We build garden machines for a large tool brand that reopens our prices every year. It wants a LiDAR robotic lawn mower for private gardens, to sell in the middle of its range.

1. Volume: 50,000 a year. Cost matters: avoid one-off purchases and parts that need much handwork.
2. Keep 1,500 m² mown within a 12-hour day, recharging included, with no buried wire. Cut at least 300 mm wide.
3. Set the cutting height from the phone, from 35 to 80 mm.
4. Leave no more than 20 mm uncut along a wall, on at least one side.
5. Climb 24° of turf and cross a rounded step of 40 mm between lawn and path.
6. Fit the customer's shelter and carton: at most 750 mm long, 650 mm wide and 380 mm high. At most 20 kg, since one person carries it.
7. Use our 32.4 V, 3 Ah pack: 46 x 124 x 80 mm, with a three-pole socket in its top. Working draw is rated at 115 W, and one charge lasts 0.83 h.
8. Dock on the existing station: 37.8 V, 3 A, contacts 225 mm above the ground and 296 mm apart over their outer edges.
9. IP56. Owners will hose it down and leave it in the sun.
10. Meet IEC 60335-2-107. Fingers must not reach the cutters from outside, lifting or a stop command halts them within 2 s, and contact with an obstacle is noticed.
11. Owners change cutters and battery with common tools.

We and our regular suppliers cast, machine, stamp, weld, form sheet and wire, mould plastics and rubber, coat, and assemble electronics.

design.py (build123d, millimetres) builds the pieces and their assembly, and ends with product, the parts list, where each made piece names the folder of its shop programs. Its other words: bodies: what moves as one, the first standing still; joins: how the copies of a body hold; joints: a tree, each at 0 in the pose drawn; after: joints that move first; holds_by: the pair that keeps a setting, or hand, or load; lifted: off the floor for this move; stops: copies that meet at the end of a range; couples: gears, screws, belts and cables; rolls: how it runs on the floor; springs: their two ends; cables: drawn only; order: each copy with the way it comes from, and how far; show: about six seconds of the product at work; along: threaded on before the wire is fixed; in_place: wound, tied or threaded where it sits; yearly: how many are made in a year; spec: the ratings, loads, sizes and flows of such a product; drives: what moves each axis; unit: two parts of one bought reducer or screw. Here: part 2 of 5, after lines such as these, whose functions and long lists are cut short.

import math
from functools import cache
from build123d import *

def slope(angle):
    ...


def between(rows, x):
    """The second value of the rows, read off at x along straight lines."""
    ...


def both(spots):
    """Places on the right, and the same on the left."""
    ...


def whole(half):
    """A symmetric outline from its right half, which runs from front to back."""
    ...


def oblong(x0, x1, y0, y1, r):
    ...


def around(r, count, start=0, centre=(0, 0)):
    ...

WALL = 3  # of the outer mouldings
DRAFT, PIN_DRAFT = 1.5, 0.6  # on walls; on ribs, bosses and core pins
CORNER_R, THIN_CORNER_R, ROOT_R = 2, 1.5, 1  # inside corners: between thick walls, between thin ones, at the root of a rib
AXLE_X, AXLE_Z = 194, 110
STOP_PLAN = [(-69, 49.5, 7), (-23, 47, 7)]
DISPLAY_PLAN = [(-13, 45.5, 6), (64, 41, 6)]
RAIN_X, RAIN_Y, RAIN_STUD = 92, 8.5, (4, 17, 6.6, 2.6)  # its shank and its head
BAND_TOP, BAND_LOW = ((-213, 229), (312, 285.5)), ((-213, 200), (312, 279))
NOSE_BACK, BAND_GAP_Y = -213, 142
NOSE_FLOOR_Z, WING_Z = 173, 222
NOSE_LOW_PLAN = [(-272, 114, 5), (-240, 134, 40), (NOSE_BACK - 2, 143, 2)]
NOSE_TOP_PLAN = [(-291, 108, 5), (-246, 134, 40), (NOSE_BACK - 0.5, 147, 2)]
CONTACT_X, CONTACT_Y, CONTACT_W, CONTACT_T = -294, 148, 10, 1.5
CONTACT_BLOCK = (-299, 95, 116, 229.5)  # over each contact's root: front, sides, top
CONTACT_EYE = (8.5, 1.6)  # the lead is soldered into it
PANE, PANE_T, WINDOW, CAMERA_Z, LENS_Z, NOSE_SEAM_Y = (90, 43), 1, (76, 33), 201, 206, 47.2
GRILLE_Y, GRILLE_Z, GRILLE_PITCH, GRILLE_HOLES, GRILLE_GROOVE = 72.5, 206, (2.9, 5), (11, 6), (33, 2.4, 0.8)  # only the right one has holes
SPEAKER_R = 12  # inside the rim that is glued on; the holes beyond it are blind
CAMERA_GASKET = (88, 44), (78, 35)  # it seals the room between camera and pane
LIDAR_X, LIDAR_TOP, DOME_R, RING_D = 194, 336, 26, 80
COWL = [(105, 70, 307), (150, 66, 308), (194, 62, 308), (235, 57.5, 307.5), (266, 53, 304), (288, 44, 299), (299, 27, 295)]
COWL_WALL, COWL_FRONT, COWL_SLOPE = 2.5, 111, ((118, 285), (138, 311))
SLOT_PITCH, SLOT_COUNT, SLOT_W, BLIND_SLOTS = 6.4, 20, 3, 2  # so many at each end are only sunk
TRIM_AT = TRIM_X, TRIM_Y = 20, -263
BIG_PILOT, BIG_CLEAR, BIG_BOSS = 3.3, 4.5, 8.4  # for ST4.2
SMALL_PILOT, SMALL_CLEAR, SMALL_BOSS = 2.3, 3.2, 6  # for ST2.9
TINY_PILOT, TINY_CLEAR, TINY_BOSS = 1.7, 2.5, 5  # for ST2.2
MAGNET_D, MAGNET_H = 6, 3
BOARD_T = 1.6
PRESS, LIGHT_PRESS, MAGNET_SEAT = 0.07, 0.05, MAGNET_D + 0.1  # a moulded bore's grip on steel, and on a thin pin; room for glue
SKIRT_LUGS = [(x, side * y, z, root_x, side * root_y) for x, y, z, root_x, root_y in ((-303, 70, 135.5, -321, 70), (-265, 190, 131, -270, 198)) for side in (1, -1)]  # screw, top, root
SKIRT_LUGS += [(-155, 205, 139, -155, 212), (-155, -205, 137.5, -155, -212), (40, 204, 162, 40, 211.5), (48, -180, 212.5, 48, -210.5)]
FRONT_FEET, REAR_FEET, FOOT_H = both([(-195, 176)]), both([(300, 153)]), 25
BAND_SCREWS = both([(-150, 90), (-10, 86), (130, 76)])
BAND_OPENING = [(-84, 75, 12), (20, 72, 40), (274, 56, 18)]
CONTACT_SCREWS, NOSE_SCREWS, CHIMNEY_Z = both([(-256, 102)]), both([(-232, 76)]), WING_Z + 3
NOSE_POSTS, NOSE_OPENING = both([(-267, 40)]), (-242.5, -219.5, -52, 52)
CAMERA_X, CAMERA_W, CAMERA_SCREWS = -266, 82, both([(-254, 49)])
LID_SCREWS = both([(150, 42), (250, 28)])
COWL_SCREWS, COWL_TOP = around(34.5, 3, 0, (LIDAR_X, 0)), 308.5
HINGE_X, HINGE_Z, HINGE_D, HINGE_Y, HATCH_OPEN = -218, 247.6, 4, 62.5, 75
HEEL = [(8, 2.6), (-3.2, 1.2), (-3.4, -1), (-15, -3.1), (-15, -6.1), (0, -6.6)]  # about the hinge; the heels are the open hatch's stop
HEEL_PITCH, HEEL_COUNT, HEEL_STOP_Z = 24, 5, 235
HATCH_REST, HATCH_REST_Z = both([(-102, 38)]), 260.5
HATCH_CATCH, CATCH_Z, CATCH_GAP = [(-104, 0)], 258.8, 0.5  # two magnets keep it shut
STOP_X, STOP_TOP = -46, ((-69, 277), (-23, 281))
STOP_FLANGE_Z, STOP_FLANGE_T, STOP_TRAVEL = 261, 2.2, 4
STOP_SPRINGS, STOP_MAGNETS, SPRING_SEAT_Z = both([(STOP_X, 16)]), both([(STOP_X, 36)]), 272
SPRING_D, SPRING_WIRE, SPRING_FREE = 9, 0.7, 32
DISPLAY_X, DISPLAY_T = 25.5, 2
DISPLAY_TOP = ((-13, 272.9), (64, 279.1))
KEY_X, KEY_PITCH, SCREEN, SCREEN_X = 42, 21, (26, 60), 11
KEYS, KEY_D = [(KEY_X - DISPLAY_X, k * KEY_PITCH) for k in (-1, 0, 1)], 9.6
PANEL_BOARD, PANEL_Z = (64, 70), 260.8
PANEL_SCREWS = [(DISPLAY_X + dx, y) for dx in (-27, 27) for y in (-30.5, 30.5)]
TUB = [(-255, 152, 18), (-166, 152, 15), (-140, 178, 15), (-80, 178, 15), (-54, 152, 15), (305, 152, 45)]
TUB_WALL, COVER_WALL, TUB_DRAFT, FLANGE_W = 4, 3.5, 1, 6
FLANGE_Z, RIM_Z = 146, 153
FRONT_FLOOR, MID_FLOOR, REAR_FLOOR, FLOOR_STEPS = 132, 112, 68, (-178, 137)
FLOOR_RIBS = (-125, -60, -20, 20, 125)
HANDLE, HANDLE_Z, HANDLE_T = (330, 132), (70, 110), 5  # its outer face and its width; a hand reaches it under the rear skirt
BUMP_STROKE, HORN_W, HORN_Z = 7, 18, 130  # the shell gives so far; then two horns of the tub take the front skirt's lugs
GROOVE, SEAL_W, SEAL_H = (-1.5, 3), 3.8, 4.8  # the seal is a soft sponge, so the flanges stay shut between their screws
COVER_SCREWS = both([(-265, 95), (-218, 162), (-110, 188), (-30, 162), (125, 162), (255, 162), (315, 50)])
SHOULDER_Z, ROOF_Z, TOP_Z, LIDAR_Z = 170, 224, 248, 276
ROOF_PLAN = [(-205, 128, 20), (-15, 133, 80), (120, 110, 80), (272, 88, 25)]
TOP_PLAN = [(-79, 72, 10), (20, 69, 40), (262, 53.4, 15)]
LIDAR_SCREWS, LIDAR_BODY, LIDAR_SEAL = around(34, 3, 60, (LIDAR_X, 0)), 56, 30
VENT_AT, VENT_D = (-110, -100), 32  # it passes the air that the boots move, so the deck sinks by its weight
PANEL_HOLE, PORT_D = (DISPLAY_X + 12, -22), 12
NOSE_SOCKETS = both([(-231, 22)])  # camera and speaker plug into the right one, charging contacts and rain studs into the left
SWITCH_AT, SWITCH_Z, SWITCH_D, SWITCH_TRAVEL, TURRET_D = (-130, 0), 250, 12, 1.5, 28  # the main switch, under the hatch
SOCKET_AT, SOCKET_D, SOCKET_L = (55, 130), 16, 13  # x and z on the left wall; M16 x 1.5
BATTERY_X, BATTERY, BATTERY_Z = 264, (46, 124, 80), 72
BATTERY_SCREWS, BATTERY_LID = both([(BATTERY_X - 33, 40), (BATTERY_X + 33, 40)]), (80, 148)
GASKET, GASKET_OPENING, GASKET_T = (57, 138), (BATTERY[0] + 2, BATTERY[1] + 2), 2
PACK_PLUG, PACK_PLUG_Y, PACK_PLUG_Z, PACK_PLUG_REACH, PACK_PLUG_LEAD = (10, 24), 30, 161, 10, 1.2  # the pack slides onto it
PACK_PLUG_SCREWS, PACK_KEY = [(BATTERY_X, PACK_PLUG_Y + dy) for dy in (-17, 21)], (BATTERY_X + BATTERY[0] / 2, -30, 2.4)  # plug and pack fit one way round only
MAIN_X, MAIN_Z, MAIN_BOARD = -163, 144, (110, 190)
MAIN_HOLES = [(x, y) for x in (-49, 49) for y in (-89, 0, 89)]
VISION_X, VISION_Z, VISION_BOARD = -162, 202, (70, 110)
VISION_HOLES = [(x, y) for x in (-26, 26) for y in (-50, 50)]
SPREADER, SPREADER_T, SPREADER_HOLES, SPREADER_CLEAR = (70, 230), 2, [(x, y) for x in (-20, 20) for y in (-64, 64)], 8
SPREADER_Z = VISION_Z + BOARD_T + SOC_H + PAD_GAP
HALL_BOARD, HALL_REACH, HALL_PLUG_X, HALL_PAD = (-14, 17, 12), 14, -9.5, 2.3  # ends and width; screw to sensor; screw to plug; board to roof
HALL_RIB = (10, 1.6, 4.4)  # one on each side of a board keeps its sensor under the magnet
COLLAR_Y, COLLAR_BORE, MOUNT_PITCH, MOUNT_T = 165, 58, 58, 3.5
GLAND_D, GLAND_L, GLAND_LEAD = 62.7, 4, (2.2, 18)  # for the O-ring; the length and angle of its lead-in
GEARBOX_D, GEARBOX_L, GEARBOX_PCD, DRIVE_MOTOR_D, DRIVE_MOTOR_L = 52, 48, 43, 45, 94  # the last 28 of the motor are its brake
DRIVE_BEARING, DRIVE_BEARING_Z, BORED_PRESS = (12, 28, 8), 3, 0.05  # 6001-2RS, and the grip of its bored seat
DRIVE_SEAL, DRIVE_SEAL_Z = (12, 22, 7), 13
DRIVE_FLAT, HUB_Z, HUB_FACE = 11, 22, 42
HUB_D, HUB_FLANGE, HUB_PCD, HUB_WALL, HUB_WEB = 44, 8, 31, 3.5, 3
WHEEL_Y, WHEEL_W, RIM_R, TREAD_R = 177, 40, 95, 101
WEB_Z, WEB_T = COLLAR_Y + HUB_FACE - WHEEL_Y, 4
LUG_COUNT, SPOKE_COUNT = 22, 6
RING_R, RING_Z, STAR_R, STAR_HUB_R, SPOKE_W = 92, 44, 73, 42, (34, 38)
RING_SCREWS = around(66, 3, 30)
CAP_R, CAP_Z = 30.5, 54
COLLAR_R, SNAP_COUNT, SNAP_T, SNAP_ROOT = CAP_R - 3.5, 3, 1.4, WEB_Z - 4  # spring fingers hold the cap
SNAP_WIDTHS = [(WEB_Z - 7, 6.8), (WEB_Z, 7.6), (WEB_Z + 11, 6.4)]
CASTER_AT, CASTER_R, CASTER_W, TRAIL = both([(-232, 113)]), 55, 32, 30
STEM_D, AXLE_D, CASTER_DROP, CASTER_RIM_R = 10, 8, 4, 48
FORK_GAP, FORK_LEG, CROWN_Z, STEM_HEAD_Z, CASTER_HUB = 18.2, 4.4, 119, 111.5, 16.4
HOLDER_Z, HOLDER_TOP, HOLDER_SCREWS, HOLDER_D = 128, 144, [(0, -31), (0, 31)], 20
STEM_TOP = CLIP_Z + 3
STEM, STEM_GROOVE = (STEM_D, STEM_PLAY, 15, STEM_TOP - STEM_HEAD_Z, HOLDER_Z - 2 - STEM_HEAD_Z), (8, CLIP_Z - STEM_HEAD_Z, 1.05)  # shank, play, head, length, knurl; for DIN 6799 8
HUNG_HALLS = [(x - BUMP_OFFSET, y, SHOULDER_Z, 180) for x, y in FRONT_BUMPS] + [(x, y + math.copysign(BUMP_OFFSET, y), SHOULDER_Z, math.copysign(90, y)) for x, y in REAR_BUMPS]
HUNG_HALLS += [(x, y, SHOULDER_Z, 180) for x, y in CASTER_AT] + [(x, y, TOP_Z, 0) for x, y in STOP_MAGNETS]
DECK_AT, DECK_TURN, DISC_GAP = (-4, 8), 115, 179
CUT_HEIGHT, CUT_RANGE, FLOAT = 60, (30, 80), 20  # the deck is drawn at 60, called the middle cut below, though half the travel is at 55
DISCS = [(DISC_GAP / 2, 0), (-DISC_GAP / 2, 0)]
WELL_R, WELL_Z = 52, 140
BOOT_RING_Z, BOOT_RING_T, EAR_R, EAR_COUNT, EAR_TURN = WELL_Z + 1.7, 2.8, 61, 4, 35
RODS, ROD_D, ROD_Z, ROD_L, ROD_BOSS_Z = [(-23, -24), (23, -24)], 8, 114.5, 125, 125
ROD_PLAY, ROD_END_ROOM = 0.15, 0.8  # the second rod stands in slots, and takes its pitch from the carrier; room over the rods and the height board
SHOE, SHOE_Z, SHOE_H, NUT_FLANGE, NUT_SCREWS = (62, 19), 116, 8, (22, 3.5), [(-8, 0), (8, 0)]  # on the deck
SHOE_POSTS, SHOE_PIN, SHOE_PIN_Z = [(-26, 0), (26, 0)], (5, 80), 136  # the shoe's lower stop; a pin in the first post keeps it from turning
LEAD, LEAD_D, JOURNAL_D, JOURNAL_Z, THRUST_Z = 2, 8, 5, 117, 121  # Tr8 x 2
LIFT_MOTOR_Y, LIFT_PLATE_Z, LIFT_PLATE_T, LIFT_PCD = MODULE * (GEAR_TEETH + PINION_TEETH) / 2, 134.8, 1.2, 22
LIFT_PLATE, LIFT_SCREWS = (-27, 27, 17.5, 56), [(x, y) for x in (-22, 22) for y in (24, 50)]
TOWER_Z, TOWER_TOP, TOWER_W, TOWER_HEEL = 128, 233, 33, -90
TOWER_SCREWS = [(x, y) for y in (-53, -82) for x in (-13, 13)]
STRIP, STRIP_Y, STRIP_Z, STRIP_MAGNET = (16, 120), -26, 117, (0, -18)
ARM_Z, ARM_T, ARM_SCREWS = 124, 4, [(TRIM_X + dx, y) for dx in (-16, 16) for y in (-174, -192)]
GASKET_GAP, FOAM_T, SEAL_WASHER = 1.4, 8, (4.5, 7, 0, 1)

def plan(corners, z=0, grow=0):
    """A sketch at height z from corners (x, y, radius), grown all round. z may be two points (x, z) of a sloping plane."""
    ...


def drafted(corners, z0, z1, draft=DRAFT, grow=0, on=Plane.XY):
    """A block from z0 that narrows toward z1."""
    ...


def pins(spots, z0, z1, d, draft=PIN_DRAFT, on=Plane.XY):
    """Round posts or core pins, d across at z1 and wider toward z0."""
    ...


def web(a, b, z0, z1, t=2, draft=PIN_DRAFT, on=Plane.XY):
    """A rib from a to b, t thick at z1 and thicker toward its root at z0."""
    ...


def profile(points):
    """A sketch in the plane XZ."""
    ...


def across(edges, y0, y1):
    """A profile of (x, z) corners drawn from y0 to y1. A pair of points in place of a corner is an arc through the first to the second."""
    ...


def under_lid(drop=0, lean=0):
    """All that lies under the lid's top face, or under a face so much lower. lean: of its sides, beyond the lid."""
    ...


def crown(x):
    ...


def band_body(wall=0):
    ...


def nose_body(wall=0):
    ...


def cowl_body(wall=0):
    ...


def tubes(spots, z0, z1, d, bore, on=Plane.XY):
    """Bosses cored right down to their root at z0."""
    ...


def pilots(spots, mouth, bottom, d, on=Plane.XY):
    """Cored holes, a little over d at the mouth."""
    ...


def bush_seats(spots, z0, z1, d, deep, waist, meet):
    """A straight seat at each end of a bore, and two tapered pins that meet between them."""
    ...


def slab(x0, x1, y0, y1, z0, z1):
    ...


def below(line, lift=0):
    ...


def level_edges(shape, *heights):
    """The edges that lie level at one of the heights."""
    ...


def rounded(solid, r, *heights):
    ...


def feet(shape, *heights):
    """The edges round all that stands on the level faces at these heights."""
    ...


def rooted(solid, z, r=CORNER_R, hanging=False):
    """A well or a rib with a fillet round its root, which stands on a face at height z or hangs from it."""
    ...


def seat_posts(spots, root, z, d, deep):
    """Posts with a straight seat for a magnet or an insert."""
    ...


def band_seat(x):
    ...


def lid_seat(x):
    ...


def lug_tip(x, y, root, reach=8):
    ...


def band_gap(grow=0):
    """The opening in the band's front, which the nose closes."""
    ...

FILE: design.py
def make_band():
    deck = tuple((x, z - WALL) for x, z in BAND_TOP)
    hollow = band_body(WALL)
    hollow = hollow.fillet(THIN_CORNER_R, hollow.faces().filter_by(GeomType.PLANE).sort_by(Axis.Z)[-1].edges().filter_by_position(Axis.X, NOSE_BACK, 400))
    with BuildPart() as band:
        add(band_body())
        add(across([(-300, 190), (NOSE_BACK, 190), (NOSE_BACK + 1, 235), (-300, 235)], -200, 200), mode=Mode.SUBTRACT)
        add(hollow - across([(-300, 190), (NOSE_BACK + 2.6, 190), (NOSE_BACK + 4.2, 235), (-300, 235)], -200, 200), mode=Mode.SUBTRACT)
        add(across([(-240, 190), (-205, 190), (-205, between(deck, -205)), (-240, between(deck, -240))], -200, 200) & band_gap(), mode=Mode.SUBTRACT)
        add(across([(x, between(edge, x)) for x, edge in ((-223, deck), (-211, deck), (-211, BAND_TOP), (-223, BAND_TOP))], -70, 70))
        add([drafted(whole(BAND_OPENING), 290, 235, 0.6, 0.5), *pins([SWITCH_AT], SWITCH_Z, ROOF_Z, TURRET_D + 3)], mode=Mode.SUBTRACT)
        for x, y in BAND_SCREWS:
            z = band_seat(x)
            add(pins([(x, y)], z - 2.5, z, 10))
            add(pins([(x, y)], z - 6, z - WALL, 6.5) + pins([(x, y)], z - WALL, z, SMALL_CLEAR, 0), mode=Mode.SUBTRACT)
        add([web((HINGE_X - 4, y), (HINGE_X + 4, y), 227, HINGE_Z - HINGE_D / 2 - 0.1, 2.2) for y in (2 - HINGE_Y, HINGE_Y - 2)])
        sole = [Vector(x, 0, z).rotate(Axis.Y, -HATCH_OPEN) + Vector(HINGE_X, 0, HINGE_Z) for x, z in HEEL[-2:]]
        stop = between([(p.Z, p.X) for p in sole], HEEL_STOP_Z) + 1.2
        add(web((stop, -HEEL_PITCH * HEEL_COUNT / 2), (stop, HEEL_PITCH * HEEL_COUNT / 2), 227, HEEL_STOP_Z, 2.4))
        add([web((x - 5, y), (x + 5, y), 239, HATCH_REST_Z, 2) for x, y in HATCH_REST])
        add(seat_posts(HATCH_CATCH, 239, CATCH_Z - CATCH_GAP, MAGNET_SEAT, -MAGNET_H))
    return band.part


def nose_face():
    """The leaning front of the nose: x runs across it, y up it and z out of it."""
    low, top = Vector(NOSE_LOW_PLAN[0][0], 0, NOSE_FLOOR_Z), Vector(NOSE_TOP_PLAN[0][0], 0, WING_Z)
    return Plane(low + (top - low) * ((CAMERA_Z - low.Z) / (top.Z - low.Z)), x_dir=(0, -1, 0), z_dir=(top - low).cross(Vector(0, 1, 0)))


def nose_wall(y, z):
    """The inside of that front: x runs across it and z into the nose."""
    low, top = Vector(NOSE_LOW_PLAN[0][0] + WALL, y, NOSE_FLOOR_Z + WALL), Vector(NOSE_TOP_PLAN[0][0] + WALL, y, WING_Z)
    return Plane(low + (top - low) * ((z - low.Z) / (top.Z - low.Z)), x_dir=(0, 1, 0), z_dir=Vector(0, 1, 0).cross(top - low))


def centred(size, r):
    return oblong(-size[0] / 2, size[0] / 2, -size[1] / 2, size[1] / 2, r)


def make_nose():
    face, floor, (columns, rows) = nose_face(), NOSE_FLOOR_Z + WALL, GRILLE_HOLES
    wing = [(CONTACT_X + 5, 96), (-270, 96), (-240, 128), (NOSE_BACK - 5, 141), (NOSE_BACK - 5, CONTACT_Y - 3), (CONTACT_X + 5, CONTACT_Y - 5, 2)]
    chimneys, (tip, inner, outer, high), (long, wide, deep) = CONTACT_SCREWS + NOSE_SCREWS, CONTACT_BLOCK, GRILLE_GROOVE
    front, root = ((NOSE_FLOOR_Z, NOSE_LOW_PLAN[0][0]), (WING_Z, NOSE_TOP_PLAN[0][0])), CONTACT_SCREWS[0][1]
    slot = [(tip - 1, root - CONTACT_W / 2 - 0.2), (-280, root - CONTACT_W / 2 - 0.2), (-280, root + CONTACT_W / 2 + 0.2), (-290.8, root + CONTACT_W / 2 + 0.2), (-290.8, 109), (-275, outer + 2), (tip - 1, outer + 2)]
    levels = [GRILLE_Z + (k - (rows - 1) / 2) * GRILLE_PITCH[1] for k in range(rows)]
    with BuildPart() as nose:
        add(nose_body())
        add(under_lid(WALL + 0.3), mode=Mode.INTERSECT)
        for side in (1, -1):
            add(drafted([(x, side * y, *r) for x, y, *r in wing], WING_Z, CHIMNEY_Z))
            add(drafted(oblong(*sorted((side * inner, side * outer)), WING_Z - 1.5, high, 1), -274, tip, 1, on=Plane.YZ))
        add(rounded(nose_body(WALL), 1.2, floor), mode=Mode.SUBTRACT)
        add(web((NOSE_BACK - 3, -82), (NOSE_BACK - 3, 82), 260, WING_Z + 1.5, 12, 1), mode=Mode.SUBTRACT)
        add(pins(chimneys, floor - 1, CHIMNEY_Z, 11.5, 0.6) + pins(CAMERA_SCREWS, floor - 1, floor + 8, SMALL_BOSS) + pins(NOSE_POSTS, floor - 1, RIM_Z + TUB_WALL, BIG_BOSS))
        add(pins(chimneys, NOSE_FLOOR_Z, WING_Z, 7, 0.6) + pins(chimneys, WING_Z, CHIMNEY_Z, SMALL_CLEAR, 0), mode=Mode.SUBTRACT)
        add(pins(CAMERA_SCREWS, floor, floor + 8, SMALL_PILOT, 0) + pilots(NOSE_POSTS, RIM_Z + TUB_WALL, NOSE_FLOOR_Z, BIG_PILOT) + [drafted(oblong(*NOSE_OPENING, 5), floor, NOSE_FLOOR_Z)], mode=Mode.SUBTRACT)
        extrude(face * plan(centred(PANE, 4), -PANE_T - 0.1, 0.45), 4, (-1, 0, 0), mode=Mode.SUBTRACT)
        extrude(face * plan(centred(WINDOW, 3)), 4, (1, 0, 0), mode=Mode.SUBTRACT)
        grooves = [slab(-300, -270, y - long / 2, y + long / 2, z - wide / 2, z + wide / 2) for y in (-GRILLE_Y, GRILLE_Y) for z in levels]
        grooves += [slab(-300, -265, y - 0.5, y + 0.5, floor, 245) for y in (-NOSE_SEAM_Y, NOSE_SEAM_Y)]
        add([groove - nose_body(deep) for groove in grooves], mode=Mode.SUBTRACT)
        holes = []
        for y, z in ((GRILLE_Y + (k - (columns - 1) / 2) * GRILLE_PITCH[0], z) for k in range(columns) for z in levels):
            reach = 4.5 if math.hypot(y - GRILLE_Y, z - GRILLE_Z) < SPEAKER_R - 1.5 else 1.9
            holes += pins([(y, z)], between(front, z) - 1, between(front, z) + reach, 1.5, 0, Plane.YZ)
        add(holes, mode=Mode.SUBTRACT)
        add([drafted([(x, side * y) for x, y in slot], CHIMNEY_Z, CHIMNEY_Z + CONTACT_T + 0.2, 0) for side in (1, -1)], mode=Mode.SUBTRACT)
    return nose.part


def make_camera_pane():
    with BuildPart() as pane:
        with BuildSketch():
            RectangleRounded(*PANE, 4)
        extrude(amount=PANE_T)
    return pane.part


def make_camera_gasket():
    outside, opening = CAMERA_GASKET
    with BuildPart() as gasket:
        with BuildSketch():
            RectangleRounded(*outside, 6)
            RectangleRounded(*opening, 3, mode=Mode.SUBTRACT)
        extrude(amount=GASKET_T)
    return gasket.part


def contact_outline():
    """Of the right contact, about its screw."""
    (sx, sy), half, face = CONTACT_SCREWS[0], CONTACT_W / 2, NOSE_TOP_PLAN[0][0] - 0.2
    corners = [(CONTACT_X - 4, sy - half, 1), (sx + 12, sy - half, 2), (sx + 12, sy + half, 2), (face, sy + half, 1), (face, 112, 4), (-284, 119, 2), (-284, CONTACT_Y - CONTACT_W, 1), (-243, CONTACT_Y - CONTACT_W, 6), (-226, CONTACT_Y - 3.5, 1), (-226, CONTACT_Y, 1), (CONTACT_X, CONTACT_Y, 3)]
    return [(x - sx, y - sy, r) for x, y, r in corners]


def make_charging_contact():
    with BuildPart() as contact:
        extrude(plan(contact_outline()), CONTACT_T, (0, 0, 1))
        Cylinder(SMALL_CLEAR / 2, 4 * CONTACT_T, mode=Mode.SUBTRACT)
        with Locations((CONTACT_EYE[0], 0)):
            Cylinder(CONTACT_EYE[1] / 2, 4 * CONTACT_T, mode=Mode.SUBTRACT)
    return contact.part


def cowl_front(back=0):
    (x0, z0), (x1, z1) = COWL_SLOPE
    return across([(90, 270), (x0 + back - (z0 - 270) * (x1 - x0) / (z1 - z0), 270), (x1 + back, z1), (90, z1)], -100, 100)


def cowl_room(wall=COWL_WALL):
    return cowl_body(wall) - cowl_front(wall * 1.27)


def make_cowl():
    lip = [(COWL_FRONT, COWL[0][1] + 0.5, 4), (COWL_SLOPE[0][0] + 6, COWL[0][1] - 1.5, 0.5)]
    with BuildPart() as cowl:
        add(cowl_body())
        add(cowl_front(), mode=Mode.SUBTRACT)
        add(drafted(whole(lip), 278, crown(COWL_FRONT) + 2.4))
        add(pins([(LIDAR_X, 0)], 300, COWL_TOP, RING_D))
        add(cowl_room().cut(*pins(COWL_SCREWS, 310, COWL_TOP - 3.5, SMALL_BOSS + 1)), mode=Mode.SUBTRACT)
        add(under_lid(-0.1), mode=Mode.SUBTRACT)
        rows = [(k - (SLOT_COUNT - 1) / 2) * SLOT_PITCH for k in range(SLOT_COUNT)]
        slots = [web((COWL_SLOPE[0][0] + 3, y), (COWL_SLOPE[1][0] - 3.5 - (abs(y) / 38) ** 4, y), 312, 280, SLOT_W - 0.4) for y in rows]
        add(slots[BLIND_SLOTS:-BLIND_SLOTS] + [slot & cowl_front(1) for slot in slots[:BLIND_SLOTS] + slots[-BLIND_SLOTS:]], mode=Mode.SUBTRACT)
        add(pins([(LIDAR_X, 0)], 312, 300, LIDAR_BODY + 1) + pins(COWL_SCREWS, 300, 312, SMALL_CLEAR, 0), mode=Mode.SUBTRACT)
    return cowl.part


def make_lidar_ring():
    inner, outer = LIDAR_BODY / 2 + 0.7, RING_D / 2
    with BuildPart() as ring:
        revolve(profile([(inner, 0), (inner + 1.5, 0), (inner + 1.7, 2.6), (outer - 1.7, 2.6), (outer - 1.5, 0), (outer, 0), (outer - 0.2, 3.2), (outer - 1, 4), (inner + 1, 4), (inner + 0.2, 3.2)]), Axis.Z)
    return ring.part


def make_stop_button():
    outline, under = whole(STOP_PLAN), STOP_FLANGE_Z - STOP_FLANGE_T
    with BuildPart() as button:
        loft([plan(outline, under, -0.1), plan(outline, STOP_TOP, -0.6)], ruled=True)
        fillet(button.faces().sort_by(Axis.Z)[-1].edges(), 2.2)
        add(drafted(outline, under, STOP_FLANGE_Z, grow=2.2))
        loft([plan(outline, under, -2.5), plan(outline, tuple((x, z - 2.5) for x, z in STOP_TOP), -3)], ruled=True, mode=Mode.SUBTRACT)
        fillet(button.faces(Select.LAST).sort_by(Axis.Z)[-1].edges(), THIN_CORNER_R)
        add(pins(STOP_MAGNETS, 277.5, TOP_Z + STOP_TRAVEL, MAGNET_D + 3, DRAFT) + tubes(STOP_SPRINGS, 278, SPRING_SEAT_Z, SPRING_D + 0.5, 3) + tubes(STOP_SPRINGS, SPRING_SEAT_Z, SPRING_SEAT_Z - 4, SPRING_D - 2.2, 3))
        add(pins(STOP_MAGNETS, TOP_Z, TOP_Z + STOP_TRAVEL + MAGNET_H, MAGNET_SEAT, 0) + pins(STOP_MAGNETS, TOP_Z + STOP_TRAVEL, 275, MAGNET_D - 2, 1), mode=Mode.SUBTRACT)
    return button.part


def make_stop_spring():
    with BuildPart() as spring:
        with BuildSketch():
            Circle(SPRING_D / 2)
            Circle(SPRING_D / 2 - SPRING_WIRE, mode=Mode.SUBTRACT)
        extrude(amount=SPRING_SEAT_Z - TOP_Z)
    return spring.part


def make_display_window():
    outline = [(x - DISPLAY_X, y, r) for x, y, r in whole(DISPLAY_PLAN)]
    with BuildPart() as window:
        add(drafted(outline, -DISPLAY_T, 0, grow=-0.2))
        with BuildSketch():
            with Locations((SCREEN_X - DISPLAY_X, 0)):
                RectangleRounded(*SCREEN, 1.5)
        extrude(amount=-0.4, mode=Mode.SUBTRACT)
        add(pins(KEYS, -DISPLAY_T, 0, KEY_D + 0.4) + pins(KEYS, -DISPLAY_T, -1.4, KEY_D + 3, 30), mode=Mode.SUBTRACT)
    return window.part


def make_key_mat():
    """It seals the window from below; each key has a plunger over its switch."""
    x, under = KEYS[0][0], -DISPLAY_T - 1
    with BuildPart() as mat:
        add(drafted(oblong(x - 9.5, x + 9.5, -KEY_PITCH - 9.5, KEY_PITCH + 9.5, 5), under, -DISPLAY_T, 3))
        add(pins(KEYS, -DISPLAY_T, 0, KEY_D, DRAFT))
        add(pins(KEYS, under, -1.4, KEY_D - 2.6, DRAFT), mode=Mode.SUBTRACT)
        add(pins(KEYS, -1.4, -9.7, 3, DRAFT))
    return mat.part


def make_rain_stud():
    shank, long, head, high = RAIN_STUD
    r = shank / 2 + 0.04  # knurled
    with BuildPart() as stud:
        with BuildSketch(Plane.XZ):
            with BuildLine():
                Polyline((0, high), (0, -long), (r - 0.3, -long), (r, 0.6 - long), (r, 0), (head / 2, 0), (head / 2, 0.5))
                RadiusArc((head / 2, 0.5), (0, high), -3.7)
            make_face()
        revolve(axis=Axis.Z)
    return stud.part


# Sealed chassis

DECK = Plane((*DECK_AT, 0), x_dir=(math.cos(math.radians(DECK_TURN)), math.sin(math.radians(DECK_TURN)), 0), z_dir=(0, 0, 1))


def axle_plane(side, y=COLLAR_Y):
    return Plane((AXLE_X, side * y, AXLE_Z), x_dir=(1, 0, 0), z_dir=(0, side, 0))


def mount_screws():
    return [(x, y) for x in (-MOUNT_PITCH / 2, MOUNT_PITCH / 2) for y in (-MOUNT_PITCH / 2, MOUNT_PITCH / 2)]


def holder_screws():
    return [(x + dx, y + dy) for x, y in CASTER_AT for dx, dy in HOLDER_SCREWS]


def hall_screw(x, y, heading):
    return x - HALL_REACH * math.cos(math.radians(heading)), y - HALL_REACH * math.sin(math.radians(heading))


def tub_body(wall=0):
    """The tub with its three floors; with wall, the room in it."""
    (front, rear), top = FLOOR_STEPS, FLANGE_Z + (10 if wall else 0)
    upper, lower = CORNER_R + wall, CORNER_R + TUB_WALL + 0.5 - wall  # the bends of each step
    floors = [(-300, FRONT_FLOOR + wall), (front + wall, FRONT_FLOOR + wall, upper), (front + wall + 1, MID_FLOOR + wall, lower), (rear + wall, MID_FLOOR + wall, upper), (rear + wall + 2, REAR_FLOOR + wall, lower)]
    under = Plane.XZ.offset(-200) * plan([(-300, 0), *floors, (400, REAR_FLOOR + wall), (400, 0)])
    body = drafted(whole(TUB), top, REAR_FLOOR - 1, TUB_DRAFT, (top - FLANGE_Z) * slope(TUB_DRAFT) - wall) - Solid.extrude(under, (0, -400, 0))
    sides = [face for face in body.faces() if face.bounding_box().max.Z > top - 1]
    hem = [edge for edge in body.edges() if sum(edge in face.edges() for face in sides) == 1]
    return body.fillet(TUB_WALL - wall / 2, hem)


def battery_well(wall):
    long, wide, high = BATTERY
    well = drafted(oblong(BATTERY_X - long / 2, BATTERY_X + long / 2, -wide / 2, wide / 2, 4), BATTERY_Z + high + wall, REAR_FLOOR, -0.6, 0.4 + wall)
    return rounded(well, CORNER_R + wall, BATTERY_Z + high + wall)


def pack_plug_plan(x=0):
    long, wide = PACK_PLUG
    return oblong(x - long / 2, x + long / 2, PACK_PLUG_Y - wide / 2, PACK_PLUG_Y + wide / 2, 1.5)


def over_handle(lift=0):
    """All that lies above the handle's bar and its sloping cheeks."""
    (face, wide), back = HANDLE, COVER_SCREWS[-1][0] + FLANGE_W
    line = [(back, FLANGE_Z + lift), (face - HANDLE_T, HANDLE_Z[1] + lift), (face + 5, HANDLE_Z[1] + lift), (face + 5, RIM_Z), (back, RIM_Z)]
    return across(line, -wide, wide)


def gland():
    """The room of a drive unit's O-ring, behind a lead-in with rounded edges (ISO 3601-2)."""
    (long, angle), r = GLAND_LEAD, GLAND_D / 2
    seat, mouth = r + GLAND_L * slope(PIN_DRAFT), r + GLAND_L * slope(PIN_DRAFT) + long * slope(angle)
    section = plan([(0, -long - GLAND_L), (r, -long - GLAND_L), (seat, -long, 2), (mouth, 0, 0.3), (mouth + 1, 0), (mouth + 1, 1), (0, 1)])
    return Solid.revolve(Plane.XZ * section, 360, Axis.Z)

def make_tub():
    outline, flange_top, floor = whole(TUB), FLANGE_Z + TUB_WALL, MID_FLOOR + TUB_WALL
    main, pack_top = [(MAIN_X + x, y) for x, y in MAIN_HOLES], BATTERY_Z + BATTERY[2]
    strip = ((-STRIP[0] / 2, STRIP_Y - BOARD_T / 2), (STRIP[0] / 2, STRIP_Y - BOARD_T / 2))
    with BuildPart() as tub:
        handle = oblong(TUB[-1][0] - 12, HANDLE[0], -HANDLE[1] / 2, HANDLE[1] / 2, 8)
        add(drafted(handle, FLANGE_Z, HANDLE_Z[0], PIN_DRAFT, 0.4))
        add([drafted(handle, FLANGE_Z, HANDLE_Z[0], -PIN_DRAFT, -HANDLE_T - 0.4), over_handle()], mode=Mode.SUBTRACT)
        for x, y, _, *root in SKIRT_LUGS[:2]:
            horn = oblong(lug_tip(x, y, root)[0] + BUMP_STROKE, TUB[0][0] + 2, y - HORN_W / 2, y + HORN_W / 2, 2)
            add([drafted(horn, FLANGE_Z, HORN_Z, PIN_DRAFT) - drafted(horn, HORN_Z, FLANGE_Z, grow=-WALL), drafted(horn, FLANGE_Z, FLANGE_Z + WALL)])
        flanged = tub_body().fuse(drafted(outline, FLANGE_Z, RIM_Z, 1, FLANGE_W))
        add(flanged.fillet(CORNER_R, feet(flanged, FLANGE_Z)))
        fillet([edge for edge in tub.edges(Select.NEW) if edge.center().X > 0 and edge.length > HANDLE_Z[1] - HANDLE_Z[0]], CORNER_R)
        for side in (1, -1):  # collars for the drive units
            on = axle_plane(side)
            add(pins([(0, 0)], -16, 0, COLLAR_BORE + 9, on=on) + pins(mount_screws(), -16, 0, BIG_BOSS, on=on))
            fillet(tub.edges(Select.NEW), ROOT_R)
        add(tub_body(TUB_WALL), mode=Mode.SUBTRACT)
        for side in (1, -1):
            on = axle_plane(side)
            add([on * gland(), *pins([(0, 0)], 0, -20, COLLAR_BORE, on=on), *pilots(mount_screws(), 0, -14, BIG_PILOT, on)], mode=Mode.SUBTRACT)
        add(drafted(outline, RIM_Z, flange_top, 2, GROOVE[1]) - drafted(outline, flange_top, RIM_Z, 2, GROOVE[0] + 0.1), mode=Mode.SUBTRACT)
        # ears for the cover's screws, the shell's feet and the trimmer's arm
        add(pins(COVER_SCREWS, FLANGE_Z, RIM_Z, BIG_BOSS + 1.4, 1) + pins(COVER_SCREWS, FLANGE_Z, FLANGE_Z - 9, BIG_BOSS, 1))
        for (x, y), root in zip(FRONT_FEET + REAR_FEET, both([(FRONT_FEET[0][0], TUB[0][1] + 4), (287, 138)])):
            add(web(root, lug_tip(x, y, root, 10), FLANGE_Z, flange_top, 22, 1))
        add(drafted(oblong(TRIM_X - 26, TRIM_X + 26, -200, -TUB[0][1] - 4, 2), FLANGE_Z, flange_top))
        add(pins(ARM_SCREWS, FLANGE_Z, ARM_Z + ARM_T, BIG_BOSS) + [web((x, -TUB[0][1] + 2), (x, -189), FLANGE_Z, ARM_Z + ARM_T + 1) for x, _ in ARM_SCREWS[::2]])
        add([web(a, b, FLANGE_Z, ARM_Z + ARM_T + 0.5, 3) for a, b in zip(ARM_SCREWS[:2], ARM_SCREWS[2:])])  # these close the bosses to a box
        add(pilots(COVER_SCREWS, RIM_Z, FLANGE_Z - 7, BIG_PILOT) + pilots(ARM_SCREWS, ARM_Z + ARM_T, FLANGE_Z - 0.5, BIG_PILOT) + pins(FRONT_FEET + REAR_FEET, FLANGE_Z, flange_top, BIG_CLEAR, 0), mode=Mode.SUBTRACT)
        # ribs across the floors
        add([web((x, -149), (x, 149), z, z + 14) for x, z in ((112, floor - 1), (152, REAR_FLOOR + 2))])
        add([web((FLOOR_STEPS[0] + 3, y), (-100, y), floor - 1, floor + 16) for y in FLOOR_RIBS])
        add([web((x, side * (TUB[0][1] - 2)), (x, side * (TUB[0][1] - 10)), z + 3, FLANGE_Z - 3, 2.4) for x, z in ((-20, MID_FLOOR), (112, MID_FLOOR), (244, REAR_FLOOR)) for side in (1, -1)])
        add([web((FLOOR_STEPS[1] + 4, y), (BATTERY_X - 25, y), REAR_FLOOR + 2, REAR_FLOOR + 13) for y in (-40, 0, 40)])
        # wells for the boots, with bosses for the rings that clamp these
        add([rooted(well, floor) for well in pins(DISCS, MID_FLOOR, WELL_Z, 2 * (WELL_R + TUB_WALL), on=DECK)])
        for centre in DISCS:
            add(tubes(around(EAR_R, EAR_COUNT, EAR_TURN, centre), floor - 1, BOOT_RING_Z, SMALL_BOSS, SMALL_PILOT, DECK))
            add([web(a, b, floor - 1, WELL_Z - 1, 2.4, on=DECK) for a, b in zip(*(around(r, EAR_COUNT, EAR_TURN, centre) for r in (WELL_R + 2, EAR_R - 2)))])
        add(pins(DISCS, MID_FLOOR, WELL_Z, 2 * WELL_R, on=DECK), mode=Mode.SUBTRACT)
        # battery well, open below
        add([rooted(battery_well(TUB_WALL), REAR_FLOOR + TUB_WALL), *pins(BATTERY_SCREWS, REAR_FLOOR + 1, REAR_FLOOR + 16, BIG_BOSS), *pins(PACK_PLUG_SCREWS, pack_top + 1, PACK_PLUG_Z, SMALL_BOSS)])
        add([web((x, side * (BATTERY[1] / 2 + 1)), (x, side * (TUB[0][1] - TUB_WALL)), REAR_FLOOR + 3, AXLE_Z + 20, 2.4) for x in (BATTERY_X - 10, BATTERY_X + 4) for side in (1, -1)])
        fillet([edge for edge in tub.edges(Select.NEW) if edge.center().Z < AXLE_Z + 19], ROOT_R)
        add([battery_well(0), *pilots(BATTERY_SCREWS, REAR_FLOOR, REAR_FLOOR + 13.5, BIG_PILOT), *pilots(PACK_PLUG_SCREWS, PACK_PLUG_Z, pack_top + 1.4, SMALL_PILOT)], mode=Mode.SUBTRACT)
        add(drafted(pack_plug_plan(BATTERY_X), pack_top - 1, PACK_PLUG_Z, -0.6, 0.2), mode=Mode.SUBTRACT)
        add(web((PACK_KEY[0] - 2, PACK_KEY[1]), (PACK_KEY[0] + 2, PACK_KEY[1]), pack_top + 0.5, BATTERY_Z, PACK_KEY[2]))
        add(pins([SOCKET_AT], TUB[0][1] + 2, TUB[0][1] - TUB_WALL - 2, SOCKET_D + 0.2, on=Plane.XZ), mode=Mode.SUBTRACT)  # for the trimmer's socket
        # domes over the caster stems
        add([rooted(dome, FRONT_FLOOR + TUB_WALL) for dome in pins(CASTER_AT, FRONT_FLOOR + 1, STEM_TOP + 7.5, HOLDER_D + 5.4)] + pins(holder_screws(), FRONT_FLOOR + 1, FRONT_FLOOR + 15.5, BIG_BOSS))
        add([web((x, y), (x, math.copysign(TUB[0][1] - 2, y)), FRONT_FLOOR + 1, FLANGE_Z - 1, 5) for x, y in holder_screws() if abs(y) > CASTER_AT[0][1]])
        add(pins(CASTER_AT, FRONT_FLOOR, STEM_TOP + 4.5, HOLDER_D - 0.1) + pilots(holder_screws(), FRONT_FLOOR, FRONT_FLOOR + 13, BIG_PILOT), mode=Mode.SUBTRACT)
        # main board
        add([boss for x, y in main for boss in tubes([(x, y)], (FRONT_FLOOR if x < FLOOR_STEPS[0] else MID_FLOOR) + 3.5, MAIN_Z, SMALL_BOSS, SMALL_PILOT)])
        # height lift
        add(pins([(0, 0)], floor - 1, THRUST_Z, JOURNAL_D + 7.5, on=DECK) + pins(RODS, floor - 1, ROD_BOSS_Z, ROD_D + 6.5, on=DECK) + tubes(SHOE_POSTS, floor - 1, SHOE_Z + CUT_RANGE[0], 2 * SHOE_PIN[0] - 0.6, SHOE_PIN[0] - 1, DECK))
        add([web((x + math.copysign(3.5, x), y), (math.copysign(DISC_GAP / 2 - WELL_R - 2, x), y), floor - 1, WELL_Z - 2, 2.4, on=DECK) for x, y in SHOE_POSTS])
        add(tubes(LIFT_SCREWS, floor - 1, LIFT_PLATE_Z, SMALL_BOSS, SMALL_PILOT, DECK) + tubes(TOWER_SCREWS, floor - 0.5, TOWER_Z, BIG_BOSS, BIG_PILOT, DECK))
        add(web((strip[0][0] - 2.2, strip[0][1]), (strip[1][0] + 2.2, strip[1][1]), floor - 1, STRIP_Z + 5, BOARD_T + 4, on=DECK))
        add(pins([(0, 0)], THRUST_Z, floor, JOURNAL_D + 2 - PRESS, 0, DECK), mode=Mode.SUBTRACT)
        add(pins(RODS[:1], ROD_BOSS_Z, ROD_Z, ROD_D - PRESS, 0, DECK) + pins(RODS, ROD_BOSS_Z, ROD_BOSS_Z - 0.6, ROD_D - 0.2, 45, DECK) + pins(SHOE_POSTS[:1], SHOE_Z + CUT_RANGE[0], SHOE_PIN_Z, SHOE_PIN[0] - LIGHT_PRESS, 0, DECK), mode=Mode.SUBTRACT)
        with BuildSketch(DECK.offset(ROD_Z)):
            with Locations(RODS[1]):
                SlotCenterToCenter(2 * ROD_PLAY, ROD_D + 0.05)
        extrude(amount=ROD_BOSS_Z - ROD_Z, mode=Mode.SUBTRACT)
        add(web((strip[0][0] - 0.1, strip[0][1]), (strip[1][0] + 0.1, strip[1][1]), STRIP_Z + 6, STRIP_Z, BOARD_T + 0.15, on=DECK), mode=Mode.SUBTRACT)
    return tub.part


def cover_body(wall=0):
    """The cover's tiers, from its rim up; with wall, the room under them."""
    tiers = [drafted(whole(outline), z0 - wall, z1 - wall, 1, grow - wall) for outline, z0, z1, grow in ((TUB, RIM_Z, SHOULDER_Z, -0.5), (ROOF_PLAN, SHOULDER_Z, ROOF_Z, 0), (TOP_PLAN, ROOF_Z, TOP_Z, 0))]
    tiers += pins([(LIDAR_X, 0)], TOP_Z - wall, LIDAR_Z - wall, 84 - 2 * wall, 1) + pins([SWITCH_AT], ROOF_Z - wall, SWITCH_Z - wall, TURRET_D - 2 * wall, 1)
    tops = [z - wall for z in (SHOULDER_Z, ROOF_Z, TOP_Z, LIDAR_Z, SWITCH_Z)]
    body = Solid.fuse(*(rounded(tier, CORNER_R + COVER_WALL - wall, z) for tier, z in zip(tiers, tops)))
    return body.fillet(CORNER_R + wall, feet(body, *tops))


def make_cover():
    display, sill = whole(DISPLAY_PLAN), tuple((x, z - DISPLAY_T - 0.1) for x, z in DISPLAY_TOP)
    ceiling, flange_top, (rib_l, rib_t, rib_h) = ROOF_Z - COVER_WALL, RIM_Z + TUB_WALL, HALL_RIB
    rib_y = (HALL_BOARD[2] + rib_t) / 2 + 0.2
    with BuildPart() as cover:
        add([cover_body(), drafted(whole(TUB), RIM_Z, flange_top, 1, FLANGE_W)])
        fillet(feet(cover.part, flange_top), CORNER_R)
        add(pins(COVER_SCREWS, RIM_Z, flange_top, 12, 1) + [web((x - 7, y), (TUB[0][0] - 2, y), RIM_Z, flange_top, 16, 1) for x, y in NOSE_POSTS])
        add(cover_body(COVER_WALL), mode=Mode.SUBTRACT)
        add(pins(COVER_SCREWS + NOSE_POSTS, RIM_Z, flange_top, BIG_CLEAR, 0), mode=Mode.SUBTRACT)
        # well for the panel board, which the display window closes
        add(rooted(drafted(display, TOP_Z - 1, LIDAR_Z + 5, 1, 0.2), TOP_Z, THIN_CORNER_R) & below([(x, between(sill, x)) for x in (-50, 100)]))
        add(rounded(drafted(display, TOP_Z, LIDAR_Z + 5, -1, -3.2), THIN_CORNER_R, TOP_Z), mode=Mode.SUBTRACT)
        add(tubes(PANEL_SCREWS, TOP_Z - 0.5, PANEL_Z, SMALL_BOSS, SMALL_PILOT) + tubes(STOP_SPRINGS, TOP_Z - 0.5, TOP_Z + 4, SPRING_D - 2.2, 3))
        for x, y in LID_SCREWS:
            add(tubes([(x, y)], TOP_Z - 0.5, lid_seat(x) - 4, BIG_BOSS, BIG_PILOT))
        # seat of the LiDAR
        add(pins(LIDAR_SCREWS, LIDAR_Z - 1, LIDAR_Z - 10, SMALL_BOSS))
        add(pins(LIDAR_SCREWS, LIDAR_Z, LIDAR_Z - 8, SMALL_PILOT, 0) + pins([(LIDAR_X, 0)], LIDAR_Z, LIDAR_Z - COVER_WALL, 20, 0), mode=Mode.SUBTRACT)
        with BuildSketch(Plane.XY.offset(LIDAR_Z)):
            with Locations((LIDAR_X, 0)):
                Circle(LIDAR_SEAL / 2 + 2.6)
                Circle(LIDAR_SEAL / 2 - 0.1, mode=Mode.SUBTRACT)
        extrude(amount=-1.55, mode=Mode.SUBTRACT)
        # boards under the roof
        add(tubes([(VISION_X + x, y) for x, y in VISION_HOLES], ceiling + 0.5, VISION_Z + BOARD_T, SMALL_BOSS, SMALL_PILOT))
        add(tubes([(VISION_X + x, y) for x, y in SPREADER_HOLES], ceiling + 0.5, SPREADER_Z + SPREADER_T, SMALL_BOSS, SMALL_PILOT))
        for x, y, z, heading in HUNG_HALLS:
            spot, seat = [hall_screw(x, y, heading)], z - COVER_WALL - HALL_PAD
            add(pins(spot, z - 1, seat, TINY_BOSS) + pins(spot, z - 1, z + 1.5, TINY_BOSS))
            add(pins(spot, seat, seat + 5.6, TINY_PILOT, 0), mode=Mode.SUBTRACT)
            add([web((2 - rib_l, way * rib_y), (2, way * rib_y), z - 1, z - COVER_WALL - rib_h, rib_t, on=Pos(x, y) * Rot(0, 0, heading)) for way in (1, -1)])
        add([web((x, -half), (x, half), TOP_Z - WALL, ROOF_Z + 4) for x, half in ((110, 61), (245, 52))])
        add([web((x, -half), (x, half), ROOF_Z - WALL, ROOF_Z - 16) - pins([(x, 0)], 0, TOP_Z, 2 * gap, 0)[0] for x, half, gap in ((150, 103, 62), (200, 95.5, 59), (245, 89, 56))])
        # vent, the panel's cable way, sockets and switch
        for spot, z, d in ((VENT_AT, ROOF_Z, VENT_D), (PANEL_HOLE, TOP_Z, PORT_D)):
            add(pins([spot], z - WALL, z, d, 0) + pins([spot], z - COVER_WALL, z - WALL, d + 6.5, 0), mode=Mode.SUBTRACT)
        add(pins(NOSE_SOCKETS, SHOULDER_Z, SHOULDER_Z - COVER_WALL, SOCKET_D + 0.2) + pins([SWITCH_AT], SWITCH_Z, SWITCH_Z - COVER_WALL, SWITCH_D + 0.2), mode=Mode.SUBTRACT)
    return cover.part


def make_cover_seal():
    middle = sum(GROOVE) / 2
    with BuildPart() as seal:
        add(drafted(whole(TUB), 0, SEAL_H, 4, middle + SEAL_W / 2))
        add(drafted(whole(TUB), 0, SEAL_H, -4, middle - SEAL_W / 2), mode=Mode.SUBTRACT)
    return seal.part


def battery_lid_holes():
    return [(x - BATTERY_X, y) for x, y in BATTERY_SCREWS]


def make_battery_lid():
    (long, wide), (pack_long, pack_wide, _) = BATTERY_LID, BATTERY
    outline, pocket = oblong(-long / 2, long / 2, -wide / 2, wide / 2, 8), oblong(-pack_long / 2, pack_long / 2, -pack_wide / 2, pack_wide / 2, 4)
    with BuildPart() as lid:
        add(drafted(outline, 0, -WALL - 4) - drafted(outline, -WALL - 4, -WALL, grow=-2.2))  # its rim stiffens it
        add(drafted(pocket, 0, 3, grow=0.8) - drafted(pocket, 3, 0, grow=-1.2))  # spigot
        add(pins(battery_lid_holes(), 0, GASKET_GAP, 8))  # these set the gasket's squeeze
        add(pins(battery_lid_holes(), -WALL, GASKET_GAP, BIG_CLEAR, 0), mode=Mode.SUBTRACT)
    return lid.part


def make_battery_gasket():
    with BuildPart() as gasket:
        with BuildSketch():
            RectangleRounded(*GASKET, 9)
            RectangleRounded(*GASKET_OPENING, 5, mode=Mode.SUBTRACT)
        extrude(amount=GASKET_T)
    return gasket.part


# Boards


def plate(size, holes, hole_d=SMALL_CLEAR, t=BOARD_T, r=2, centre=(0, 0)):
    with BuildPart() as board:
        with BuildSketch():
            with Locations(centre):
                RectangleRounded(*size, r)
            for spot in holes:
                with Locations(spot):
                    Circle(hole_d / 2, mode=Mode.SUBTRACT)
        extrude(amount=t)
    return board.part


def make_main_board():
    return plate(MAIN_BOARD, MAIN_HOLES)


def make_vision_board():
    return plate(VISION_BOARD, VISION_HOLES)


def panel_holes():
    return [(x - DISPLAY_X, y) for x, y in PANEL_SCREWS]


def make_panel_board():
    return plate(PANEL_BOARD, panel_holes())


def make_hall_board():
    back, front, wide = HALL_BOARD
    return plate((front - back, wide), [(0, 0)], TINY_CLEAR, r=1, centre=((front + back) / 2, 0))


def make_stop_board():
    """It has the Hall board's outline, with a more sensitive sensor."""
    return make_hall_board()


def make_height_board():
    return plate(STRIP, [], r=1)


def make_heat_spreader():
    """The vision board's bosses pass through it."""
    with BuildPart() as spreader:
        add(plate(SPREADER, SPREADER_HOLES, t=SPREADER_T, r=4))
        add(pins(VISION_HOLES, 0, SPREADER_T, SPREADER_CLEAR, 0), mode=Mode.SUBTRACT)
    return spreader.part


# Drive


def d_shape(d, flat):
    """The sketch of a shaft or bore with a flat toward +x."""
    return Face(Wire.make_circle(d / 2)) - Face.make_rect(d, 2 * d, Plane((flat, 0, 0)))


def make_motor_mount(stock=0):
    """stock: what the mould leaves in the bearing's seat, to be bored out."""
    half, (_, seat, wide), (_, seal_seat, seal_wide) = MOUNT_PITCH / 2 + 7, DRIVE_BEARING, DRIVE_SEAL
    shoulder, end, spigot = DRIVE_BEARING_Z + wide, DRIVE_SEAL_Z + seal_wide + 0.4, COLLAR_BORE / 2
    with BuildPart() as mount:
        add(drafted(oblong(-half, half, -half, half, 7), 0, MOUNT_T))
        revolve(profile([(0, 0), (seat / 2 + 3.1, 0), (seat / 2 + 2.9, shoulder + 1), (seal_seat / 2 + 3.1, shoulder + 4), (seal_seat / 2 + 2.9, end), (0, end)]), Axis.Z)
        step = [(GLAND_D / 2 - 0.1, 0), (GLAND_D / 2 - 0.15, -GLAND_LEAD[0]), (spigot, -GLAND_LEAD[0])]  # it pushes the O-ring past the tub's lead-in
        revolve(profile([(GEARBOX_D / 2 + 0.15, 0), *step, (spigot - 0.15, -11), (spigot - 0.7, -12), (GEARBOX_D / 2 + 0.7, -12), (GEARBOX_D / 2 + 0.3, -11)]), Axis.Z)
        add([web(a, b, MOUNT_T - 1, MOUNT_T + 4.5, 2.4) for a, b in zip(around(seat / 2 + 1, 4, 45), around(35, 4, 45))])
        r = (seat - BORED_PRESS) / 2 - stock
        bore = [(0, 0), (seat / 2 + 0.6, 0), (seat / 2 + 0.15, 0.5), (seat / 2 + 0.1, DRIVE_BEARING_Z), (r, DRIVE_BEARING_Z + 0.3 + stock * 2.4), (r, shoulder), (10, shoulder), (10, DRIVE_SEAL_Z), (seal_seat / 2, DRIVE_SEAL_Z), (seal_seat / 2, end - 0.4), (seal_seat / 2 + 0.3, end), (0, end)]
        revolve(profile(bore), Axis.Z, mode=Mode.SUBTRACT)
        add(pins(mount_screws() + around(GEARBOX_PCD / 2, 4), 0, MOUNT_T, BIG_CLEAR, 0), mode=Mode.SUBTRACT)
    return mount.part


def hub_bore(shaft, flat):
    bore = d_shape(shaft + 0.08, flat + 0.08).face()
    return bore.fillet_2d(0.4, bore.vertices())


def drive_hub(d, flange, long, web_t, shaft, flat, pcd, thread):
    """A sintered hub; its face lies on z = 0 and its sleeve points to +z. The shaft's end bears on the web."""
    with BuildPart() as hub:
        Cylinder(d / 2, flange, align=(Align.CENTER, Align.CENTER, Align.MIN))
        Cylinder(shaft / 2 + HUB_WALL, long, align=(Align.CENTER, Align.CENTER, Align.MIN))
        extrude(Plane.XY.offset(web_t) * hub_bore(shaft, flat), long, (0, 0, 1), mode=Mode.SUBTRACT)
        add(pins([(0, 0)], 0, web_t, thread + 0.5, 0) + pins(around(pcd / 2, 3), 0, flange, thread, 0), mode=Mode.SUBTRACT)
    return hub.part


def make_wheel_hub():
    return drive_hub(HUB_D, HUB_FLANGE, HUB_FACE - HUB_Z, HUB_WEB, DRIVE_BEARING[0], DRIVE_FLAT, HUB_PCD, 5)


def rim_outline():
    """The outside of the wheel's rim, widest at its web."""
    return [(RIM_R - 0.3, 0), (RIM_R, WEB_Z), (RIM_R - 0.1, WHEEL_W)]


def catches(section, widths, count=SNAP_COUNT, start=60):
    """Short lengths of a revolved section, evenly spaced. widths: heights, and how wide they are there."""
    sides = [(0, wide / 2, z) for z, wide in widths] + [(0, -wide / 2, z) for z, wide in widths[::-1]]
    one = Solid.revolve(profile(section), 90, Axis.Z).rotate(Axis.Z, -45) & Solid.extrude(Face(Wire.make_polygon(sides)), (100, 0, 0))
    return [one.rotate(Axis.Z, start + 360 * k / count) for k in range(count)]


def make_wheel():
    face, seat, collar = WEB_Z + WEB_T, HUB_D / 2 + 0.1, COLLAR_R
    section = [(8.5, WEB_Z), (seat, WEB_Z), (seat + 0.1, WEB_Z - 5), (seat + 0.6, WEB_Z - 6), (seat + 2.4, WEB_Z - 6), (seat + 2.6, WEB_Z), (RIM_R - 4.2, WEB_Z), (RIM_R - 3.9, 0), *rim_outline(), (RING_R + 0.9, WHEEL_W), (RING_R + 0.75, face)]
    section += [(collar, face), (collar - 0.2, face + 6), (collar - 1.8, face + 6), (collar - 2, face), (8.5, face)]
    finger = [(seat + 1.5, WEB_Z - 6), (collar - 0.15, WEB_Z - 6), (collar, face + 2.6), (collar + 0.6, face + 3.2), (collar + 0.6, face + 4), (collar - 0.5, face + 6), (collar - SNAP_T + 0.1, face + 6), (collar - SNAP_T - 0.1, SNAP_ROOT), (seat + 1.5, SNAP_ROOT)]
    with BuildPart() as wheel:
        revolve(profile(section), Axis.Z)
        fillet(level_edges(wheel.part, WEB_Z).filter_by(GeomType.CIRCLE).sort_by(SortBy.RADIUS)[-2], CORNER_R)
        fillet(level_edges(wheel.part, face).filter_by(GeomType.CIRCLE).sort_by(SortBy.RADIUS)[-1], 0.7)  # as much as the ring leaves
        add(catches([(seat + 2.65, WEB_Z), (collar + 2, WEB_Z), (collar + 2.15, face + 7), (seat + 2.5, face + 7)], [(WEB_Z - 1, 9.4), (face + 8, 9.7)]), mode=Mode.SUBTRACT)  # a window round each finger
        add(catches(finger, SNAP_WIDTHS))
        add([web(a, b, WEB_Z + 1, 3, 2.2) - pins([(0, 0)], 0, WEB_Z - 6, 2 * seat + 5, 55)[0] for a, b in zip(around(seat + 1.5, 12, 15), around(RIM_R - 2, 12, 15))])
        add([web(a, b, WEB_Z, 3, 4) for a, b in zip(around(RIM_R - 1.5, 12), around(RIM_R + 1, 12))])  # keys under the tyre
        add(pins(around(HUB_PCD / 2, 3), WEB_Z, face, 5.5, 0) + pins(RING_SCREWS, WEB_Z, face, SMALL_CLEAR, 0) + pins(RING_SCREWS, WEB_Z, WEB_Z + 0.5, 6.5, 0), mode=Mode.SUBTRACT)
    return wheel.part


def make_tyre():
    middle, tip = WHEEL_W / 2, AXLE_Z
    lug = [(TREAD_R - 2, -4.6), (tip - 0.05, -3.2), (tip - 0.05, 0), (TREAD_R - 2, 4.6)]
    with BuildPart() as tyre:
        revolve(profile([*rim_outline(), (TREAD_R - 1, WHEEL_W), (TREAD_R - 0.3, WHEEL_W - 1), (TREAD_R, middle), (TREAD_R - 0.3, 1), (TREAD_R - 1, 0)]), Axis.Z)
        for k, edge in enumerate((0, WHEEL_W)):
            with PolarLocations(0, LUG_COUNT, k * 180 / LUG_COUNT + 90 % (360 / LUG_COUNT)):
                add(drafted(lug, middle, edge, 0.6))
        add([web(a, b, WEB_Z, 3, 4) for a, b in zip(around(RIM_R - 1.5, 12), around(RIM_R + 1, 12))], mode=Mode.SUBTRACT)
    return tyre.part


def star():
    """The outline that the ring's teeth leave open."""
    corners = []
    for k in range(SPOKE_COUNT):
        for r, across_by, round_off in ((STAR_HUB_R, -SPOKE_W[0] / 2, 3), (STAR_R, -SPOKE_W[1] / 2, 2), (STAR_R, 0, 40), (STAR_R, SPOKE_W[1] / 2, 2), (STAR_HUB_R, SPOKE_W[0] / 2, 3)):
            corners.append((*around(r, 1, k * 360 / SPOKE_COUNT + math.degrees(math.asin(across_by / r)))[0], round_off))
    return corners


def make_wheel_ring():
    face = WEB_Z + WEB_T
    with BuildPart() as ring:
        revolve(profile([(30, face), (RING_R, face), (RING_R - 0.2, RING_Z - 4), (RING_R - 2, RING_Z - 1.2), (RING_R - 6, RING_Z), (STAR_R + 3, RING_Z), (30, RING_Z - 5)]), Axis.Z)
        hollow = revolve(profile([(30, face), (RING_R - 2.2, face), (RING_R - 2.4, RING_Z - 4.6), (RING_R - 3.4, RING_Z - 3.1), (RING_R - 6.3, RING_Z - 2.2), (STAR_R + 4, RING_Z - 2.2), (30, RING_Z - 7.2)]), Axis.Z, mode=Mode.PRIVATE)
        hollow -= drafted(star(), RING_Z, face, grow=2.2)
        hollow = hollow.fillet(ROOT_R, [edge for edge in hollow.edges() if all(p.Z > face + 1 and math.hypot(p.X, p.Y) < STAR_R + 3 for p in edge.vertices())])
        add(hollow.cut(*tubes(RING_SCREWS, RING_Z, face, SMALL_BOSS, SMALL_PILOT)), mode=Mode.SUBTRACT)
        add(drafted(star(), RING_Z, face, grow=0.2), mode=Mode.SUBTRACT)
    return ring.part


def make_wheel_cap():
    face, bore = WEB_Z + WEB_T, CAP_R - 2.8
    outside = [(CAP_R, face), (CAP_R - 0.4, face + 6.5), (22, CAP_Z - 2), (19, CAP_Z), (13, CAP_Z), (12.3, CAP_Z - 0.8), (10.2, CAP_Z - 0.8), (9.5, CAP_Z), (0, CAP_Z)]
    inside = [(0, CAP_Z - 2.4), (18.4, CAP_Z - 2.4), (20.4, CAP_Z - 3.8), (bore - 0.05, face + 5.8), (bore, face + 3.15), (bore - 0.55, face + 2.6), (bore - 0.55, face + 1.4), (bore + 0.2, face)]
    with BuildPart() as cap:
        revolve(profile(outside + inside), Axis.Z)
    return cap.part


# Casters, about their swivel axis on the floor


def make_caster_holder():
    reach = HOLDER_SCREWS[1][1] + 6
    with BuildPart() as holder:
        add(drafted(oblong(-13, 13, -reach, reach, 8), FRONT_FLOOR, HOLDER_Z))
        add(pins([(0, 0)], FRONT_FLOOR, HOLDER_TOP, HOLDER_D - 0.3, 0.8))
        add(bush_seats([(0, 0)], HOLDER_Z, HOLDER_TOP, STEM_D + 2, 6.3, STEM_D + 1, (HOLDER_Z + HOLDER_TOP) / 2) + pins(HOLDER_SCREWS, HOLDER_Z, FRONT_FLOOR, BIG_CLEAR, 0), mode=Mode.SUBTRACT)
    return holder.part


def make_caster_fork():
    outer, under, foot = FORK_GAP + FORK_LEG, CROWN_Z - 4, CASTER_R - 11
    side = [(-15, CROWN_Z), (-14, 100), (TRAIL - 10, CASTER_R - 5), ((TRAIL, foot), (TRAIL + 10.8, CASTER_R - 2)), (TRAIL + 12, CROWN_Z)]
    with BuildPart() as fork:
        add(drafted(oblong(-30, 60, -outer, outer, 1), CROWN_Z, foot - 1, 0.5))
        add(across(side, -30, 30), mode=Mode.INTERSECT)
        add(rounded(drafted(oblong(-10.5, 60, -FORK_GAP, FORK_GAP, 2), under, foot - 1, -0.5), 1.2, under), mode=Mode.SUBTRACT)
        add([rooted(pins([(0, 0)], CROWN_Z, HOLDER_Z - 1, STEM_D + 7.6)[0], CROWN_Z, ROOT_R), *pins([(0, 0)], under, STEM_HEAD_Z, STEM_D + 7.6)])
        add([across([(6, CROWN_Z - 1), (6, HOLDER_Z - 4), (TRAIL + 8, CROWN_Z), (TRAIL + 8, CROWN_Z - 1)], y - 1.2, y + 1.2) for y in (-4, 4)])
        add(pins([(0, 0)], STEM_HEAD_Z, HOLDER_Z, STEM_D, 0) + pins([(TRAIL, CASTER_R)], -30, 30, AXLE_D + 0.2, 0, Plane.XZ), mode=Mode.SUBTRACT)
    return fork.part


def caster_rim():
    """One half of the rim under the tyre, from its edge to the ridge in the middle."""
    return [(CASTER_RIM_R - 0.2, CASTER_W / 2), (CASTER_RIM_R, 2), (CASTER_RIM_R + 1, 1.5)]


def mirrored(side):
    return [*side, *((r, -z) for r, z in side[::-1])]


def make_caster_wheel():
    half, inner = CASTER_W / 2, CASTER_RIM_R - 3.5
    with BuildPart() as wheel:
        revolve(profile(mirrored([(0, CASTER_HUB), (9, CASTER_HUB), (9.3, 2), (inner - 0.3, 2), (inner, half), *caster_rim()])), Axis.Z)
        fillet([edge for edge in level_edges(wheel.part, -2, 2).filter_by(GeomType.CIRCLE) if edge.radius < inner], THIN_CORNER_R)
        add([web(a, b, 0, way * (half - 3), 2) for a, b in zip(around(8, 6), around(inner + 1, 6)) for way in (1, -1)])
        add(bush_seats([(0, 0)], -CASTER_HUB, CASTER_HUB, AXLE_D + 4, 6.3, AXLE_D + 2.5, 0), mode=Mode.SUBTRACT)
    return wheel.part


def make_caster_tyre():
    half = CASTER_W / 2
    tread = [(CASTER_R - 2.6, half), (CASTER_R - 1.3, half - 2), (CASTER_R - 0.4, half / 2)]
    with BuildPart() as tyre:
        revolve(profile([*caster_rim()[::-1], *tread, (CASTER_R, 0), *((r, -z) for r, z in tread[::-1] + caster_rim())]), Axis.Z)
    return tyre.part


def pin_line(d, play, head, long, knurl=0):
    """The outline of a pin with its head under z = 0."""
    r = (d - play) / 2
    grip = [(d / 2 + 0.03, 0), (d / 2 + 0.03, knurl), (r, knurl + 0.3)] if knurl else [(r, 0)]
    return [(0, -3), (head / 2 - 0.5, -3), (head / 2, -2.5), (head / 2, 0), *grip, (r, long - 0.5), (r - 0.5, long), (0, long)]


def headed_pin(size, groove):
    d, z, wide = groove
    with BuildPart() as pin:
        revolve(profile(pin_line(*size)), Axis.Z)
        revolve(profile([(d / 2, z), (d, z), (d, z + wide), (d / 2, z + wide)]), Axis.Z, mode=Mode.SUBTRACT)
    return pin.part


def make_caster_stem():
    return headed_pin(STEM, STEM_GROOVE)
